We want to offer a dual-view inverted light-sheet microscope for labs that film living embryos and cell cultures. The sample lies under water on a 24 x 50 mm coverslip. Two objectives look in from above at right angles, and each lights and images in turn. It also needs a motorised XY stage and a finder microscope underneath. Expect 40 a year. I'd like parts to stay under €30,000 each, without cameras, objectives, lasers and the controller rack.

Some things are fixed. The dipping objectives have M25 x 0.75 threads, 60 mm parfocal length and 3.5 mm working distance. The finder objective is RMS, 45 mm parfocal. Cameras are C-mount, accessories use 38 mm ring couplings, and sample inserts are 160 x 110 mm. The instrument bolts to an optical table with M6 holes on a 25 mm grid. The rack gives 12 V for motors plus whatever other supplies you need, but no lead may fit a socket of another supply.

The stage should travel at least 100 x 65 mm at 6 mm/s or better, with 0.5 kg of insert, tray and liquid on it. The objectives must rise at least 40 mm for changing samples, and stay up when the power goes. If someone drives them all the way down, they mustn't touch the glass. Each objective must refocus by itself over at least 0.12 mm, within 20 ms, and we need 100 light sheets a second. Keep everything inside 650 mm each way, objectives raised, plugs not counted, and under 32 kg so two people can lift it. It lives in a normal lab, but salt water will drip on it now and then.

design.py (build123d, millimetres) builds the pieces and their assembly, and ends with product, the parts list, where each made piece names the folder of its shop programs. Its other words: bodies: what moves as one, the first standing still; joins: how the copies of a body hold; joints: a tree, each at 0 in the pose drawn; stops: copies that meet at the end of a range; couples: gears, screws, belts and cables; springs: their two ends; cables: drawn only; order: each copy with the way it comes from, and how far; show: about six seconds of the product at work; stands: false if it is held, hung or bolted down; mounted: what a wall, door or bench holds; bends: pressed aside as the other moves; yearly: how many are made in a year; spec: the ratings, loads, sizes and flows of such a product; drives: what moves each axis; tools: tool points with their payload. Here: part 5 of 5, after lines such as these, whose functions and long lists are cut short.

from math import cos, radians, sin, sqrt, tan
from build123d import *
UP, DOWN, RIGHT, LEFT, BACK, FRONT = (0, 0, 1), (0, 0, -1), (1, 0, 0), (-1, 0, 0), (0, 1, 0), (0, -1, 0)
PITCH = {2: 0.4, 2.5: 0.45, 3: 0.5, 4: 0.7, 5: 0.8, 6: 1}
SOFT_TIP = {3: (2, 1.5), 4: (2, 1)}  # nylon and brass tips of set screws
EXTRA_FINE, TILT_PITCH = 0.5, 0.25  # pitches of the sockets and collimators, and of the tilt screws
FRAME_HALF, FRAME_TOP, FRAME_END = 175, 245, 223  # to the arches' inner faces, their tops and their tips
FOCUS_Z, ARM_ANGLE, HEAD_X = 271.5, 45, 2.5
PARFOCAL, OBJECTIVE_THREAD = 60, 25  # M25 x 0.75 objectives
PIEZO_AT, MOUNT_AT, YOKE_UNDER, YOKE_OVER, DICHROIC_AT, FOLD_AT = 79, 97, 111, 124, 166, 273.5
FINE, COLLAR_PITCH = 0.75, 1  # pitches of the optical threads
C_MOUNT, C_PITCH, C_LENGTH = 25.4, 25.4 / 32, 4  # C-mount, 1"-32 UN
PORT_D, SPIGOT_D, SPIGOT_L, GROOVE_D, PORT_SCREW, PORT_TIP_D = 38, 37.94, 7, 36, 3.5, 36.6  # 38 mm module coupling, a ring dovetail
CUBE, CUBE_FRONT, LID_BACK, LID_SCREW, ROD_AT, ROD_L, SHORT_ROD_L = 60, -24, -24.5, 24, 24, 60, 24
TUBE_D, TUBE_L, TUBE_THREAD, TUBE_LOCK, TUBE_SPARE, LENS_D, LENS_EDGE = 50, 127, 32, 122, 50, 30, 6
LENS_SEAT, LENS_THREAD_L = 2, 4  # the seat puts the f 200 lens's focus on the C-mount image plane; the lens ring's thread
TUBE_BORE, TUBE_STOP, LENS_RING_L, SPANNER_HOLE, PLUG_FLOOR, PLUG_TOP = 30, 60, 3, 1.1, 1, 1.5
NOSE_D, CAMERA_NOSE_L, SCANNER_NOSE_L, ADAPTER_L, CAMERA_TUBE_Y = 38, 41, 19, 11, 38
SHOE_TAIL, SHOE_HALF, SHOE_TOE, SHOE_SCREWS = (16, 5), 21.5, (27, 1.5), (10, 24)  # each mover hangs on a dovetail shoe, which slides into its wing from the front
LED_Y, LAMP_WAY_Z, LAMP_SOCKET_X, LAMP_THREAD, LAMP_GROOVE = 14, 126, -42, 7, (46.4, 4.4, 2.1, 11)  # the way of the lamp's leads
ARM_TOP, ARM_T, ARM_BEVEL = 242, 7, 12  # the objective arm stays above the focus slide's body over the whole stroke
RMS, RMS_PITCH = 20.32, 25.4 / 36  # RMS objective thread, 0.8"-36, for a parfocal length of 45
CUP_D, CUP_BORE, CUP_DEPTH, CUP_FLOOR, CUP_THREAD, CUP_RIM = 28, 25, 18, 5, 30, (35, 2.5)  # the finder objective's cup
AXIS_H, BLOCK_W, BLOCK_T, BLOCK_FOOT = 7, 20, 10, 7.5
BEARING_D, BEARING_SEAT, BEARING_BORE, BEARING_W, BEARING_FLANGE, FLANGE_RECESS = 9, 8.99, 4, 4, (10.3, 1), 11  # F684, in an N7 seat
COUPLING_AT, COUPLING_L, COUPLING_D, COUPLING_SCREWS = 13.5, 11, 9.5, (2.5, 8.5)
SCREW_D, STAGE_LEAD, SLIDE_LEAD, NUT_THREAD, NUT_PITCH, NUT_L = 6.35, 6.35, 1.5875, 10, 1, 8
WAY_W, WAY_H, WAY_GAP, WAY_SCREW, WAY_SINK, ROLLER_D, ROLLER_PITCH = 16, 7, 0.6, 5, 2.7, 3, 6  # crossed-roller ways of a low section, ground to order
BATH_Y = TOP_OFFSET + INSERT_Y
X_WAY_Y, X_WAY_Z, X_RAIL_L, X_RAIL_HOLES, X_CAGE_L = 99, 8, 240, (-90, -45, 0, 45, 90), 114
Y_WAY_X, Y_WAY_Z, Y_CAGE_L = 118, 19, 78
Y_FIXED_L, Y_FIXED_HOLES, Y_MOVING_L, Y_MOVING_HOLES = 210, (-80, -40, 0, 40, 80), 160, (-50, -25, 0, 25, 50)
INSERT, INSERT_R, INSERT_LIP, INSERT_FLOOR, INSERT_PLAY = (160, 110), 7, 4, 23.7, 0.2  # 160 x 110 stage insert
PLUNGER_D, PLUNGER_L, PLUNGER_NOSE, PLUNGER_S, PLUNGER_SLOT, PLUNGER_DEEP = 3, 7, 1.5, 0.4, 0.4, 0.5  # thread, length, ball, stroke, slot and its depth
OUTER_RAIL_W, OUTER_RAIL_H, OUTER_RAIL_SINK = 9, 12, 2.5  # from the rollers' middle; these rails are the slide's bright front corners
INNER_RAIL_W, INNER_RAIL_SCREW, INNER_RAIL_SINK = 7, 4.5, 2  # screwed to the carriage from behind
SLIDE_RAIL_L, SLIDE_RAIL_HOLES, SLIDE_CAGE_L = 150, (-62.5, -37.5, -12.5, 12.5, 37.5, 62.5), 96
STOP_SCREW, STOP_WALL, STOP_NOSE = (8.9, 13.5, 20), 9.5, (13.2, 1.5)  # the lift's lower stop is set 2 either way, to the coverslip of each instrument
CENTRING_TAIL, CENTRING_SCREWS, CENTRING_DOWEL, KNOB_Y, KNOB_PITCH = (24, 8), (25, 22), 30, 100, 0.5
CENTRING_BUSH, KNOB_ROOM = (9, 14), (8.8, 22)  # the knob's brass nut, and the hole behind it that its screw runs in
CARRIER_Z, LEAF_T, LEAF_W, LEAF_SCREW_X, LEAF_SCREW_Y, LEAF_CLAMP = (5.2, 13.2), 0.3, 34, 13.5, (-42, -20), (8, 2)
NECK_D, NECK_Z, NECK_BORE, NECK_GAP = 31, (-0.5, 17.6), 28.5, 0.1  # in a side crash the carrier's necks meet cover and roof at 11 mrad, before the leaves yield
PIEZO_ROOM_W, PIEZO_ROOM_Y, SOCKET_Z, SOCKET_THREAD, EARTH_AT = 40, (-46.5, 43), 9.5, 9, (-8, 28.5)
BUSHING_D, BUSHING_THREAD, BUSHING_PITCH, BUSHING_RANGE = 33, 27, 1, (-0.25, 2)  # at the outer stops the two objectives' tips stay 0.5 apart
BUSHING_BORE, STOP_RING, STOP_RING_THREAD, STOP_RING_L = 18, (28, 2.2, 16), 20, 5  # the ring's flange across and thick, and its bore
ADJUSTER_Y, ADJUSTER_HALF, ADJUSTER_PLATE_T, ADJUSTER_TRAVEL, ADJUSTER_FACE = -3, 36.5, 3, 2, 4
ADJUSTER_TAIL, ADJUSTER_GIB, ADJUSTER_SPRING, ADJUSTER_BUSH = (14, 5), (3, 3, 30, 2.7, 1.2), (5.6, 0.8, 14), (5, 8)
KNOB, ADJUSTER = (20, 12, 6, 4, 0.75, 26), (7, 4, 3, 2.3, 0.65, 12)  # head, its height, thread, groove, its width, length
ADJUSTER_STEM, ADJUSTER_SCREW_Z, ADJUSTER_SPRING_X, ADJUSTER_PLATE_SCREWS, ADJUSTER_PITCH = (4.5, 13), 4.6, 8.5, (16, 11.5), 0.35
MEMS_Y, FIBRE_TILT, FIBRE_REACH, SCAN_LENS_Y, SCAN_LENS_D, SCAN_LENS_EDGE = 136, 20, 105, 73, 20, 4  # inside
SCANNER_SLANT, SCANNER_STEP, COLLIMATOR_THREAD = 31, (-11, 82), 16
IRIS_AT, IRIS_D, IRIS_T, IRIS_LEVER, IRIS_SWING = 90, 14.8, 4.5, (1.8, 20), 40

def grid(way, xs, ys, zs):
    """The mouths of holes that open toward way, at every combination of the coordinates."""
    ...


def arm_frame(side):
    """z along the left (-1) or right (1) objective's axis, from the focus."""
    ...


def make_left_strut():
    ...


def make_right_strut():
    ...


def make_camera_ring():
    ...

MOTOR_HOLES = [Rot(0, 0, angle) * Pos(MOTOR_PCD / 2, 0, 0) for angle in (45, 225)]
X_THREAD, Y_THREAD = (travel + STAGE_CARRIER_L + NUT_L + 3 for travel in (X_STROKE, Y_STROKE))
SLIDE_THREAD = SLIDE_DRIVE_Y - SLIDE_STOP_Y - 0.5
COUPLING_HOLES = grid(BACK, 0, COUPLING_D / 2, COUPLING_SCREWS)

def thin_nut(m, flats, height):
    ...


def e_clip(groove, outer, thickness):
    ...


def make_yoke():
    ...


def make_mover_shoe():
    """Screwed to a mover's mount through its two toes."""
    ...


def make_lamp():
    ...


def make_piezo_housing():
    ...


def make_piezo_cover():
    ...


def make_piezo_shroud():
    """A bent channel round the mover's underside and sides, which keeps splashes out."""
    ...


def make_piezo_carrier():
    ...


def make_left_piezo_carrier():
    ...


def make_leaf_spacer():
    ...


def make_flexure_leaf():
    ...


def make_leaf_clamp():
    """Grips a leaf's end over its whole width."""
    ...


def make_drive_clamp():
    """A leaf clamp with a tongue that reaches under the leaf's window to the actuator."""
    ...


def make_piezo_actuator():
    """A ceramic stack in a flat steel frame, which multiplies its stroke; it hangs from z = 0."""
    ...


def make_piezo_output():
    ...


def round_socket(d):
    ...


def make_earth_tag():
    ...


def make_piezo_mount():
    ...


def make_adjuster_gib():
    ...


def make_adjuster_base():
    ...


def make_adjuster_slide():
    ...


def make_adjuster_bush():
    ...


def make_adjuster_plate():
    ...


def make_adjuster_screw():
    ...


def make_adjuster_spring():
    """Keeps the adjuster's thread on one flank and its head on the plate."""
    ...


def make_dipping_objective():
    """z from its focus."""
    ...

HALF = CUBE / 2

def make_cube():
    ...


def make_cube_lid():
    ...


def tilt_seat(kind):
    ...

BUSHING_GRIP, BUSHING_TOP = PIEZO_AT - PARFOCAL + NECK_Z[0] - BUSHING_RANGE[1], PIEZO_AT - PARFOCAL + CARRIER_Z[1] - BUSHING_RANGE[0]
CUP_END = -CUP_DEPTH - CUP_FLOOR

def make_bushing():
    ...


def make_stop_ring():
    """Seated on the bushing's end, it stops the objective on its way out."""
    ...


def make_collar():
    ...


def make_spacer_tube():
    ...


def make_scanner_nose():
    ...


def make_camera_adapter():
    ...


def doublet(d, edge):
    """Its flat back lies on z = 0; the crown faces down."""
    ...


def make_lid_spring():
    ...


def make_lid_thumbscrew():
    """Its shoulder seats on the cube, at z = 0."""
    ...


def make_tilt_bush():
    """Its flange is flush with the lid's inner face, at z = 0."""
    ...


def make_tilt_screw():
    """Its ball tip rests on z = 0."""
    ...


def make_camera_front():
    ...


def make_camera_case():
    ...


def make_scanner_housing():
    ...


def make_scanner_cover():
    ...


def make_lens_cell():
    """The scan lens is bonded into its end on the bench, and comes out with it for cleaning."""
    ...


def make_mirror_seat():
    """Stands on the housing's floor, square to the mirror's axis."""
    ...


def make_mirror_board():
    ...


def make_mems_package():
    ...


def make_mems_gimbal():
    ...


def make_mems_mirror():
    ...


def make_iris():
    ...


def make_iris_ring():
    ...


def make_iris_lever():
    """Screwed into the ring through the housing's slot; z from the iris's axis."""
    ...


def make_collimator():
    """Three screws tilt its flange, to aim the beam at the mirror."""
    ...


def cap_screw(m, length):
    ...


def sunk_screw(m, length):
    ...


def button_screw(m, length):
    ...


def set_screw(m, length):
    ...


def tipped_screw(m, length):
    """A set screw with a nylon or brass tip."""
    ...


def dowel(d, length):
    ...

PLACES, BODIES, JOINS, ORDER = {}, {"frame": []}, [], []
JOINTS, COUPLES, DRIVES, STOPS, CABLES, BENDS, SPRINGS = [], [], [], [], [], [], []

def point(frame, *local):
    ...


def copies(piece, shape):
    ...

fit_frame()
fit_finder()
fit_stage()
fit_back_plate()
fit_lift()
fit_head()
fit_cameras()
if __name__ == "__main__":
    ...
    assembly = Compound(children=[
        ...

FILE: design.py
        *copies("Stop nut", thin_nut(3, 5.5, 1.5)),  # Stop nut
        *copies("Yoke", make_yoke()),  # Yoke
        *copies("Lamp", make_lamp()),  # Lamp
        *copies("Lamp socket", round_socket(LAMP_THREAD)),  # Lamp socket
        *copies("Round socket", round_socket(SOCKET_THREAD)),  # Round socket
        *copies("Earth tag", make_earth_tag()),  # Earth tag
        *copies("Piezo housing", make_piezo_housing()),  # Piezo housing
        *copies("Piezo actuator", make_piezo_actuator()),  # Piezo actuator
        *copies("Piezo actuator output", make_piezo_output()),  # Piezo actuator output
        *copies("Piezo carrier", make_piezo_carrier()),  # Piezo carrier
        *copies("Left piezo carrier", make_left_piezo_carrier()),  # Left piezo carrier
        *copies("Leaf spacer", make_leaf_spacer()),  # Leaf spacer
        *copies("Flexure leaf", make_flexure_leaf()),  # Flexure leaf
        *copies("Leaf clamp", make_leaf_clamp()),  # Leaf clamp
        *copies("Drive clamp", make_drive_clamp()),  # Drive clamp
        *copies("Piezo cover", make_piezo_cover()),  # Piezo cover
        *copies("Piezo shroud", make_piezo_shroud()),  # Piezo shroud
        *copies("Bushing", make_bushing()),  # Bushing
        *copies("Stop ring", make_stop_ring()),  # Stop ring
        *copies("Dipping objective", make_dipping_objective()),  # Dipping objective
        *copies("Piezo mount", make_piezo_mount()),  # Piezo mount
        *copies("Mover shoe", make_mover_shoe()),  # Mover shoe
        *copies("Shoe screw", set_screw(3, 12)),  # Shoe screw
        *copies("Adjuster slide", make_adjuster_slide()),  # Adjuster slide
        *copies("Adjuster bush", make_adjuster_bush()),  # Adjuster bush
        *copies("Adjuster base", make_adjuster_base()),  # Adjuster base
        *copies("Adjuster gib", make_adjuster_gib()),  # Adjuster gib
        *copies("Adjuster spring", make_adjuster_spring()),  # Adjuster spring
        *copies("Adjuster plate", make_adjuster_plate()),  # Adjuster plate
        *copies("Adjuster screw", make_adjuster_screw()),  # Adjuster screw
        *copies("E-clip 2.3", e_clip(2.3, 6, 0.6)),  # E-clip 2.3
        *copies("Adjuster gib screw", set_screw(3, 8)),  # Adjuster gib screw
        *copies("Collar", make_collar()),  # Collar
        *copies("Cube", make_cube()),  # Cube
        *copies("Cone seat", tilt_seat("cone")),  # Cone seat
        *copies("Vee seat", tilt_seat("vee")),  # Vee seat
        *copies("Flat seat", tilt_seat("flat")),  # Flat seat
        *copies("Cube lid", make_cube_lid()),  # Cube lid
        *copies("Tilt bush", make_tilt_bush()),  # Tilt bush
        *copies("Tilt screw", make_tilt_screw()),  # Tilt screw
        *copies("Lid spring", make_lid_spring()),  # Lid spring
        *copies("Lid thumbscrew", make_lid_thumbscrew()),  # Lid thumbscrew
        *copies("Scanner tube lens", doublet(LENS_D, LENS_EDGE)),  # Scanner tube lens
        *copies("Scanner nose", make_scanner_nose()),  # Scanner nose
        *copies("Spacer tube", make_spacer_tube()),  # Spacer tube
        *copies("Clocking rod", dowel(3, ROD_L)),  # Clocking rod
        *copies("Short clocking rod", dowel(3, SHORT_ROD_L)),  # Short clocking rod
        *copies("Collar screw", tipped_screw(4, 10)),  # Collar screw
        *copies("Scanner housing", make_scanner_housing()),  # Scanner housing
        *copies("Lens cell", make_lens_cell()),  # Lens cell
        *copies("Scan lens", doublet(SCAN_LENS_D, SCAN_LENS_EDGE)),  # Scan lens
        *copies("Iris lever", make_iris_lever()),  # Iris lever
        *copies("Iris ring", make_iris_ring()),  # Iris ring
        *copies("Iris", make_iris()),  # Iris
        *copies("Collimator", make_collimator()),  # Collimator
        *copies("Mirror seat", make_mirror_seat()),  # Mirror seat
        *copies("Mirror board", make_mirror_board()),  # Mirror board
        *copies("MEMS package", make_mems_package()),  # MEMS package
        *copies("MEMS gimbal", make_mems_gimbal()),  # MEMS gimbal
        *copies("MEMS mirror", make_mems_mirror()),  # MEMS mirror
        *copies("Scanner cover", make_scanner_cover()),  # Scanner cover
        *copies("Camera ring", make_camera_ring()),  # Camera ring
        *copies("Camera adapter", make_camera_adapter()),  # Camera adapter
        *copies("Camera front", make_camera_front()),  # Camera front
        *copies("Camera case", make_camera_case()),  # Camera case
        *copies("Left strut", make_left_strut()),  # Left strut
        *copies("Right strut", make_right_strut()),  # Right strut
        *copies("Button screw M2.5x3", button_screw(2.5, 3)),  # Button screw M2.5x3
        *copies("Button screw M2.5x4", button_screw(2.5, 4)),  # Button screw M2.5x4
        *copies("Button screw M2.5x5", button_screw(2.5, 5)),  # Button screw M2.5x5
        *copies("Button screw M2.5x6", button_screw(2.5, 6)),  # Button screw M2.5x6
        *copies("Button screw M3x6", button_screw(3, 6)),  # Button screw M3x6
        *copies("Cap screw M2x4", cap_screw(2, 4)),  # Cap screw M2x4
        *copies("Cap screw M2x5", cap_screw(2, 5)),  # Cap screw M2x5
        *copies("Cap screw M2x8", cap_screw(2, 8)),  # Cap screw M2x8
        *copies("Cap screw M2.5x8", cap_screw(2.5, 8)),  # Cap screw M2.5x8
        *copies("Cap screw M2.5x10", cap_screw(2.5, 10)),  # Cap screw M2.5x10
        *copies("Cap screw M2.5x12", cap_screw(2.5, 12)),  # Cap screw M2.5x12
        *copies("Cap screw M2.5x14", cap_screw(2.5, 14)),  # Cap screw M2.5x14
        *copies("Cap screw M3x6", cap_screw(3, 6)),  # Cap screw M3x6
        *copies("Cap screw M3x8", cap_screw(3, 8)),  # Cap screw M3x8
        *copies("Cap screw M3x16", cap_screw(3, 16)),  # Cap screw M3x16
        *copies("Cap screw M4x12", cap_screw(4, 12)),  # Cap screw M4x12
        *copies("Cap screw M4x14", cap_screw(4, 14)),  # Cap screw M4x14
        *copies("Cap screw M4x16", cap_screw(4, 16)),  # Cap screw M4x16
        *copies("Cap screw M4x40", cap_screw(4, 40)),  # Cap screw M4x40
        *copies("Cap screw M5x20", cap_screw(5, 20)),  # Cap screw M5x20
        *copies("Cap screw M5x30", cap_screw(5, 30)),  # Cap screw M5x30
        *copies("Cap screw M6x16", cap_screw(6, 16)),  # Cap screw M6x16
        *copies("Cap screw M6x20", cap_screw(6, 20)),  # Cap screw M6x20
        *copies("Cap screw M6x25", cap_screw(6, 25)),  # Cap screw M6x25
        *copies("Cap screw M6x30", cap_screw(6, 30)),  # Cap screw M6x30
        *copies("Countersunk screw M2x4", sunk_screw(2, 4)),  # Countersunk screw M2x4
        *copies("Countersunk screw M2x8", sunk_screw(2, 8)),  # Countersunk screw M2x8
        *copies("Countersunk screw M2.5x6", sunk_screw(2.5, 6)),  # Countersunk screw M2.5x6
        *copies("Countersunk screw M2.5x8", sunk_screw(2.5, 8)),  # Countersunk screw M2.5x8
        *copies("Countersunk screw M2.5x14", sunk_screw(2.5, 14)),  # Countersunk screw M2.5x14
        *copies("Preload screw M2x2", set_screw(2, 2)),  # Preload screw M2x2
        *copies("Preload screw M2.5x3", set_screw(2.5, 3)),  # Preload screw M2.5x3
        *copies("Preload screw M2.5x6", set_screw(2.5, 6)),  # Preload screw M2.5x6
        *copies("Set screw M2x3", set_screw(2, 3)),  # Set screw M2x3
        *copies("Set screw M2.5x3", set_screw(2.5, 3)),  # Set screw M2.5x3
        *copies("Set screw M3x5", set_screw(3, 5)),  # Set screw M3x5
        *copies("Set screw M3x16", set_screw(3, 16)),  # Set screw M3x16
        *copies("Set screw M3x20", set_screw(3, STOP_SCREW[2])),  # Set screw M3x20
        *copies("Set screw M5x8", set_screw(5, 8)),  # Set screw M5x8
    ])

BLACK = "#2b2b2d anodised"
ALUMINIUM, STAINLESS, SHEET, BRASS = "aluminium 6061-T6", "stainless steel 303", "aluminium 5052-H32", "brass C360"
STANDARDS = {"Cap": ("ISO4762", "stainless steel"), "Button": ("ISO7380", "stainless steel"), "Countersunk": ("ISO10642", "blackened steel"), "Set": ("ISO4026", "stainless steel"),
             "Preload": ("ISO4026", "blackened steel")}


def thread(male, d, pitch, start, end, place=Pos()):
    return {"male": male, "d": d, "pitch": pitch, "from": point(place, 0, 0, start), "to": point(place, 0, 0, end)}


def made(name, material=ALUMINIUM, finish=BLACK, **more):
    return {name: {"folder": name.lower().replace(" ", "_"), "material": material, "finish": finish, **more}}


def bought(name, sold_as, material, finish, grams, *threads):
    return {name: {"bought": sold_as, "material": material, "finish": finish, "grams": grams, **({"threads": list(threads)} if threads else {})}}


def way_pieces(label, fixed, moving, rollers, holes=(), sections=((WAY_W / 2, WAY_H),) * 2):
    (outer, high), (inner, low) = sections
    sold_as = f"crossed-roller way {outer + inner:g} x {high}, 3 mm rollers, rails {fixed} and {moving} long with end screws"
    threads = [thread(False, 3, PITCH[3], 0, WAY_H, Pos(WAY_SCREW, y, 0)) for y in holes]
    return {**bought(f"{label} fixed rail", sold_as, "bearing steel", "bright steel", round(0.0069 * outer * high * fixed)),
            **bought(f"{label} moving rail", sold_as, "bearing steel", "bright steel", round(0.0069 * inner * low * moving), *threads),
            **bought(f"{label} roller cage", sold_as, "bearing steel", "bright steel", round(0.04 * rollers))}


def screw_pieces(label, lead, length):
    sold_as = f"lead screw 6.35 x {lead} lead, {length:.0f} long, with spring-loaded anti-backlash nut"
    return {**bought(f"{label} lead screw", sold_as, "stainless steel", "bright steel", round(0.24 * length + 2),
                     thread(True, SCREW_D, lead, -1, -length), thread(True, BEARING_BORE, PITCH[4], BLOCK_T, COUPLING_AT - 0.3)),
            **bought(f"{label} lead nut", sold_as, "acetal (POM)", "black plastic", 2, thread(False, SCREW_D, lead, -NUT_L, NUT_L), thread(True, NUT_THREAD, NUT_PITCH, 0, NUT_L))}


def tipped(name, tip, m, length):
    return bought(name, f"{tip}-tipped set screw M{m} x {length}", "steel", "blackened steel", round(0.004 * m * m * length, 2), thread(True, m, PITCH[m], 0, SOFT_TIP[m][1] - length))


MOTOR = "coreless DC servo gearmotor 16 mm, 12 V, 0.15 A, 141:1 zero-backlash gearhead, 66 rpm, 0.1 N m, encoder 2048 counts"
BEARING = "flanged ball bearing F684ZZ, 4 x 9 x 4"
PIEZO = "amplified piezo actuator 200 um, 0 to 120 V, 60 N blocked, with strain gauge bridge"
MEMS = "two-axis electrostatic MEMS actuator with 1.2 mm mirror, 10 degrees of tilt in all, 90 V bias, 180 V peak, 2.5 kHz"
IRIS = "zero-aperture iris diaphragm 14.8 x 4.5, two sets of blades, aperture 0 to 4, with friction ring"
PLUNGER = "ball plunger M3 x 7, slot, steel, 1.5 to 3 N"
CAMERA, FINDER = "sCMOS camera 2048 x 2048, C-mount, 12 V 10 W", "CCD camera 1392 x 1040, C-mount, 12 V 3 W"
C_FEMALE, C_MALE = thread(False, C_MOUNT, C_PITCH, 0, 4.5), (True, C_MOUNT, C_PITCH)
CARRIER_THREAD = thread(False, BUSHING_THREAD, BUSHING_PITCH, NECK_Z[0], CARRIER_Z[1])
PLAIN = ("Arch", "Cross member", "Foot", "Hanger", "Tube clamp", "Upright", "Back plate", "Left strut", "Right strut", "Camera ring", "Bearing block", "Motor bracket",
         "Stage nut carrier", "Slide nut carrier", "Stage base", "Stage middle", "Stage top", "Insert", "Lift body", "Focus body", "Carriage", "Centring base",
         "Centring end plate", "Piezo housing", "Piezo cover", "Leaf spacer", "Piezo mount", "Adjuster base", "Adjuster plate", "Cube", "Filter cube", "Cube lid", "Cube door",
         "Glass holder", "Mirror holder", "Mirror block", "Mirror door", "Spacer tube", "Coupling ring", "Port plug", "Mirror seat", "Lens cell", "Loop clamp",
         "Centring saddle", "Adjuster slide", "Mover shoe")

PIECES = {
    **{name: entry for piece in PLAIN for name, entry in made(piece).items()},
    **made("X drive cover", SHEET), **made("Y drive cover", SHEET), **made("Hatch", SHEET), **made("Scanner cover", SHEET), **made("Piezo shroud", SHEET),
    **made("Chamber", "stainless steel 316", "stainless steel"),
    **made("Flexure leaf", "stainless spring steel 301", "stainless steel", flexible=True), **made("Glass clip", "stainless spring steel 301", "stainless steel", flexible=True),
    **made("Leaf clamp", STAINLESS, "stainless steel"), **made("Drive clamp", STAINLESS, "stainless steel"),
    **made("Centring gib", BRASS, "brass"), **made("Adjuster gib", BRASS, "brass"),
    **made("Limit board", "FR4", "green plastic"), **made("Mirror board", "FR4", "green plastic"),
    **made("Centring bush", BRASS, "brass", threads=[thread(False, KNOB[2], KNOB_PITCH, 0, CENTRING_BUSH[1])]),
    **made("Centring knob", STAINLESS, "stainless steel", threads=[thread(True, 6, KNOB_PITCH, -6.8, -26)]),
    **made("Adjuster bush", BRASS, "brass", threads=[thread(False, ADJUSTER[2], ADJUSTER_PITCH, 0, ADJUSTER_BUSH[1])]),
    **made("Adjuster screw", STAINLESS, "stainless steel", threads=[thread(True, 3, ADJUSTER_PITCH, -ADJUSTER_PLATE_T - 0.7, -ADJUSTER[5])]),
    **made("Yoke", threads=[thread(False, TUBE_THREAD, COLLAR_PITCH, YOKE_UNDER + SHOE_TAIL[1], YOKE_OVER, arm_frame(side)) for side in (-1, 1)]),
    **made("Objective arm", threads=[thread(False, CUP_THREAD, COLLAR_PITCH, ARM_TOP - ARM_T, ARM_TOP)]),
    **made("Objective cup", threads=[thread(True, CUP_THREAD, COLLAR_PITCH, -1.2, -ARM_T), thread(False, RMS, RMS_PITCH, -CUP_DEPTH, CUP_END)]),
    **made("Collar", threads=[thread(True, TUBE_THREAD, COLLAR_PITCH, -1.2, -8)]),
    **made("Piezo carrier", threads=[CARRIER_THREAD]), **made("Left piezo carrier", threads=[CARRIER_THREAD]),
    **made("Bushing", BRASS, "#4a4a4c plated", threads=[thread(True, BUSHING_THREAD, BUSHING_PITCH, BUSHING_GRIP + 2, BUSHING_TOP), thread(False, OBJECTIVE_THREAD, FINE, 0, 6),
                                                        thread(False, STOP_RING_THREAD, FINE, BUSHING_TOP, BUSHING_TOP - STOP_RING_L)]),
    **made("Stop ring", BRASS, "#4a4a4c plated", threads=[thread(True, STOP_RING_THREAD, FINE, -1.2, -STOP_RING_L)]),
    **made("Lens tube", threads=[thread(False, TUBE_THREAD, FINE, -SPIGOT_L, LENS_THREAD_L - SPIGOT_L), thread(False, TUBE_THREAD, FINE, TUBE_L, TUBE_L - 7.5)]),
    **made("Lens ring", threads=[thread(True, TUBE_THREAD, FINE, -LENS_RING_L, 0)]),
    **made("Camera nose", threads=[thread(True, TUBE_THREAD, FINE, -1.2, -7), thread(*C_MALE, CAMERA_NOSE_L + 1.2, CAMERA_NOSE_L + C_LENGTH)]),
    **made("Scanner nose", threads=[thread(True, TUBE_THREAD, FINE, -1.2, -7), thread(*C_MALE, SCANNER_NOSE_L + 1.2, SCANNER_NOSE_L + C_LENGTH)]),
    **made("Camera adapter", finish="aluminium", threads=[C_FEMALE, thread(*C_MALE, ADAPTER_L + 1.2, ADAPTER_L + C_LENGTH)]),
    **made("Finder adapter", finish="aluminium", threads=[C_FEMALE, thread(*C_MALE, ADAPTER_L + 1.2, ADAPTER_L + C_LENGTH)]),
    **made("Scanner housing", threads=[thread(False, C_MOUNT, C_PITCH, 0, -6, grid(FRONT, 0, 0, 0)[0])]),
    **bought("Gearmotor", MOTOR, "steel", "steel", 41, *[thread(False, 2, PITCH[2], 0, 4, place) for place in MOTOR_HOLES]),
    **bought("Gearmotor shaft", MOTOR, "steel", "bright steel", 1),
    **screw_pieces("X", STAGE_LEAD, X_THREAD), **screw_pieces("Y", STAGE_LEAD, Y_THREAD), **screw_pieces("Slide", SLIDE_LEAD, SLIDE_THREAD),
    **way_pieces("X", X_RAIL_L, X_RAIL_L, X_CAGE_L, X_RAIL_HOLES), **way_pieces("Y", Y_FIXED_L, Y_MOVING_L, Y_CAGE_L, Y_MOVING_HOLES),
    **way_pieces("Slide", SLIDE_RAIL_L, SLIDE_RAIL_L, SLIDE_CAGE_L, sections=((OUTER_RAIL_W, OUTER_RAIL_H), (INNER_RAIL_W, WAY_H))),
    **bought("Bearing outer ring", BEARING, "bearing steel", "steel", 0.9), **bought("Bearing inner ring", BEARING, "bearing steel", "steel", 0.3),
    "Lock nut": {"bought": "ISO4035 M4"}, "Stop nut": {"bought": "ISO4035 M3"},
    "Dowel": {"bought": "ISO2338 5x16"}, "Dowel 3x8": {"bought": "ISO2338 3x8"}, "Dowel 3x12": {"bought": "ISO2338 3x12"}, "Dowel 3x14": {"bought": "ISO2338 3x14"}, "Dowel 3x20": {"bought": "ISO2338 3x20"},
    "Clocking rod": {"bought": "ISO2338 3x60", "finish": "stainless steel"}, "Short clocking rod": {"bought": "ISO2338 3x24", "finish": "stainless steel"},
    "Centring gib screw": {"bought": "ISO4026 M4x12", "finish": "blackened steel"}, "Adjuster gib screw": {"bought": "ISO4026 M3x8", "finish": "blackened steel"},
    "Shoe screw": {"bought": "ISO4026 M3x12", "finish": "blackened steel"},
    "E-clip 4": {"bought": "DIN6799 4"}, "E-clip 2.3": {"bought": "DIN6799 2.3"}, "Lamp": {"bought": "LED 3", "finish": "clear"},
    **bought("Shim ring", "shim ring 4 x 5.5 x 0.5", "steel", "steel", 0.05),
    **bought("Coupling", "beam coupling 9.5 x 11, bores 3 and 3, 0.3 N m", "aluminium", "aluminium", 2, *[thread(False, 2, PITCH[2], 0, -3.2, place) for place in COUPLING_HOLES]),
    **bought("Limit magnet", "pot magnet 6 x 4, tapped M2, NdFeB N42, south pole on its face", "steel", "nickel", 0.8, thread(False, 2, PITCH[2], 0, -3.2)),  # the Hall switches are unipolar
    **bought("D connector 9-pin", "D-sub panel connector DE-9, male, 250 V 5 A", "steel", "nickel", 6),
    **bought("D socket 9-pole", "D-sub panel connector DE-9, female, 5 A", "steel", "nickel", 7),
    **bought("D connector 15-pin", "D-sub panel connector DE-15, male, 2.5 A", "steel", "nickel", 7),
    **bought("Jack post", "D-sub jack post M3", "brass", "nickel", 1, thread(True, 3, PITCH[3], 0, -5.5)),
    **bought("Round socket", "keyed push-pull panel socket, 7 poles, M9 x 0.5, 250 V 2 A", "brass", "nickel", 5, thread(True, SOCKET_THREAD, EXTRA_FINE, 0, -8)),
    **bought("Lamp socket", "keyed push-pull panel socket, 2 poles, M7 x 0.5, 2 A", "brass", "nickel", 3, thread(True, LAMP_THREAD, EXTRA_FINE, 0, -8)),
    **bought("Earth tag", "solder tag M2.5, straight", "brass, tinned", "tinned", 0.08),

    **bought("Plunger body", PLUNGER, "mild steel", "blackened steel", 0.29, thread(True, PLUNGER_D, PITCH[3], -PLUNGER_L, 0)), **bought("Plunger ball", PLUNGER, "hardened steel", "bright steel", 0.014),
    **bought("Chamber thumbscrew", "knurled thumbscrew M3 x 8, head 8", "stainless steel", "blackened steel", 2, thread(True, 3, PITCH[3], 0, -8)),
    **bought("Coverslip", "coverslip 24 x 50, no. 1.5", "glass", "clear", 0.5),
    **bought("Chamber seal", "O-ring 40 x 1.5 EPDM", "rubber EPDM", "black rubber", 0.3),
    **bought("Piezo actuator", PIEZO, "steel", "steel", 8, thread(False, 2, PITCH[2], 0, -4.6)),
    **bought("Piezo actuator output", PIEZO, "steel", "steel", 0.7, thread(False, 2, PITCH[2], 0, 2.1)),
    **bought("MEMS package", MEMS, "ceramic", "white plastic", 0.6), **bought("MEMS gimbal", MEMS, "silicon", "grey steel", 0.01), **bought("MEMS mirror", MEMS, "silicon", "chrome", 0.002),
    **bought("Dipping objective", "water-dipping objective 40x, NA 0.8, M25 x 0.75, parfocal 60", "brass and glass", "chrome", 125, thread(True, OBJECTIVE_THREAD, FINE, PARFOCAL, PARFOCAL + 4.5)),
    **bought("Finder objective", "objective 10x, NA 0.3, RMS thread, parfocal 45, working distance 10", "brass and glass", "chrome", 85, thread(True, RMS, RMS_PITCH, 0, -4.5)),
    **bought("Dichroic", "dichroic beamsplitter 25.5 x 36 x 1", "glass", "clear", 2), **bought("Fold mirror", "front-surface mirror 25 x 35 x 3", "glass", "chrome", 6.5),
    **bought("Emission filter", "emission filter 25 x 3.5", "glass", "clear", 4),
    **bought("Camera tube lens", "achromatic doublet 30 mm, f 200 mm", "glass", "clear", 14), **bought("Scanner tube lens", "achromatic doublet 30 mm, f 160 mm", "glass", "clear", 14),
    **bought("Scan lens", "achromatic doublet 20 mm, f 60 mm", "glass", "clear", 4),
    **bought("Iris", IRIS, "brass", "blackened steel", 2.5), **bought("Iris ring", IRIS, "stainless steel", "stainless steel", 1, thread(False, 1.6, 0.35, 0, -3.5, grid(FRONT, 0, -6, IRIS_T / 2)[0])),
    **bought("Iris lever", "screw-in iris lever M1.6", "stainless steel", "stainless steel", 0.3, thread(True, 1.6, 0.35, 3.5, 6)),
    **bought("Collimator", "FC fibre collimator with tip-tilt flange, 2 degrees each way, f 7.5 mm, M16 x 0.5", "stainless steel", "stainless steel", 25, thread(True, COLLIMATOR_THREAD, EXTRA_FINE, 0, -7)),
    **bought("Lid thumbscrew", "shoulder thumbscrew M3, shoulder 4 x 12", "stainless steel", "stainless steel", 3.5, thread(True, 3, PITCH[3], 0, -4.5)),
    **tipped("Nose screw", "nylon", 3, 8), **tipped("Collar screw", "brass", 4, 10),
    **made("Lid spring", "stainless steel 304", "stainless steel"), **made("Adjuster spring", "stainless steel 304", "stainless steel"),
    **{name: entry for kind in ("Cone", "Vee", "Flat") for name, entry in bought(f"{kind} seat", f"hardened kinematic seat 4 x 2.5, {kind.lower()}", "hardened steel", "bright steel", 0.2).items()},
    **bought("Tilt screw", "ball-tipped adjusting screw M3 x 0.25 with knurled knob", "stainless steel", "grey steel", 3, thread(True, 3, TILT_PITCH, 1.5, 7.7)),
    **bought("Tilt bush", "flanged threaded bush M3 x 0.25 for adjusting screws, 5 x 5.5", "phosphor bronze", "bronze", 0.7, thread(False, 3, TILT_PITCH, 0, -HALF - LID_BACK)),
    **bought("Door thumbscrew", "knurled thumbscrew M3 x 10, head 6.5", "stainless steel", "stainless steel", 2, thread(True, 3, PITCH[3], 0, -10)),
    **bought("Port thumbscrew", "knurled thumbscrew M3 x 12, head 12", "stainless steel", "stainless steel", 4, thread(True, 3, PITCH[3], 0, -12)),
    **bought("Camera front", CAMERA, "aluminium", "#55585c paint", 130, C_FEMALE), **bought("Camera case", CAMERA, "aluminium", "#c4c2bf paint", 800),
    **bought("Finder camera front", FINDER, "aluminium", "aluminium", 30, C_FEMALE), **bought("Finder camera case", FINDER, "aluminium", "#3f62b0 paint", 170),
    **bought("Finder camera back", FINDER, "aluminium", "aluminium", 30), **bought("Finder camera foot", FINDER, "aluminium", "aluminium", 20),
    **{name: {"bought": f"{STANDARDS[name.split()[0]][0]} {name.split()[-1]}", "finish": STANDARDS[name.split()[0]][1]} for name in PLACES if " screw M" in name},
    "Button screw M2.5x6": {"bought": "ISO7380 M2.5x6", "finish": "blackened steel"},
}

product = {
    "name": "Dual-view inverted light-sheet microscope",
    "yearly": 40,
    "pieces": PIECES,
    "bodies": BODIES,
    "joins": JOINS,  # the screws of the drive trains are also fitted with thread-locking adhesive
    "joints": JOINTS,
    "stops": STOPS,
    "couples": COUPLES,
    "bends": BENDS,
    "springs": SPRINGS,
    "drives": DRIVES,
    "tools": [{"on": "Chamber-1", "at": [0, BATH_Y, FRAME_TOP + INSERT_FLOOR], "payload_kg": 0.5}],
    # All supplies come from the separate controller rack (mains to 24 V), and end at the modules' connectors:
    #   12 V, 0.3 A peak an axis, servo cards: X and Y gearmotors by the stage's 15-pin D connector (Y through the loop under the middle plate),
    #       lift and focus gearmotors by their female 9-pole D sockets. The two fine screws hold their loads, so there are no brakes.
    #   5 V, 30 mA an axis, servo cards: the four encoders, in their motors' ribbons, and the four limit boards, by the same connectors.
    #   0 to 120 V, 50 mA, piezo amplifiers, and 5 V for the gauge bridges: each actuator by its 7-pole M9 socket. The seventh pole is the rack's
    #       protective earth; it ends on a tag on bare metal in the housing, and steel screws in bare threads bond actuator, leaves, carrier and objective to it.
    #   90 V bias and 180 V peak, 1 mA, mirror card: each MEMS mirror by its scanner's male 9-pin D connector and mirror board, all rated 250 V.
    #   20 mA, constant current: the sample lamp by the 2-pole M7 socket on the yoke. The cameras have 12 V supplies of their own.
    # No lead fits the connector of another rail. The halt button, the laser's key switch and the fuses are in the rack.
    "cables": CABLES,
    "stands": False,
    "mounted": [f"Foot-{k}" for k in range(1, 5)],  # bolted to an optical table, with the table's own M6 screws
    "order": ORDER,
    "show": [{"move": {"lift": 40, "focus": -40}, "seconds": 1.2},
             {"move": {"stage x": -55, "stage y": 42}, "seconds": 1},
             {"move": {"stage x": 55, "stage y": -26}, "seconds": 1.2},
             {"move": {"stage x": HEAD_X, "stage y": -BATH_Y, "focus": 0}, "seconds": 1},
             {"move": {"lift": -2.6}, "seconds": 1.2},
             {"move": {"sheet A": 4, "slice A": 4, "piezo B": 0.07}, "seconds": 0.4},
             {"move": {"sheet A": -4, "slice A": -4, "piezo B": -0.07, "sheet B": 4, "slice B": 4, "piezo A": 0.07}, "seconds": 0.4},
             {"move": {"sheet B": -4, "slice B": -4, "piezo A": -0.07}, "seconds": 0.4}],
    "spec": {"grams": 25000, "volts": 12},
}
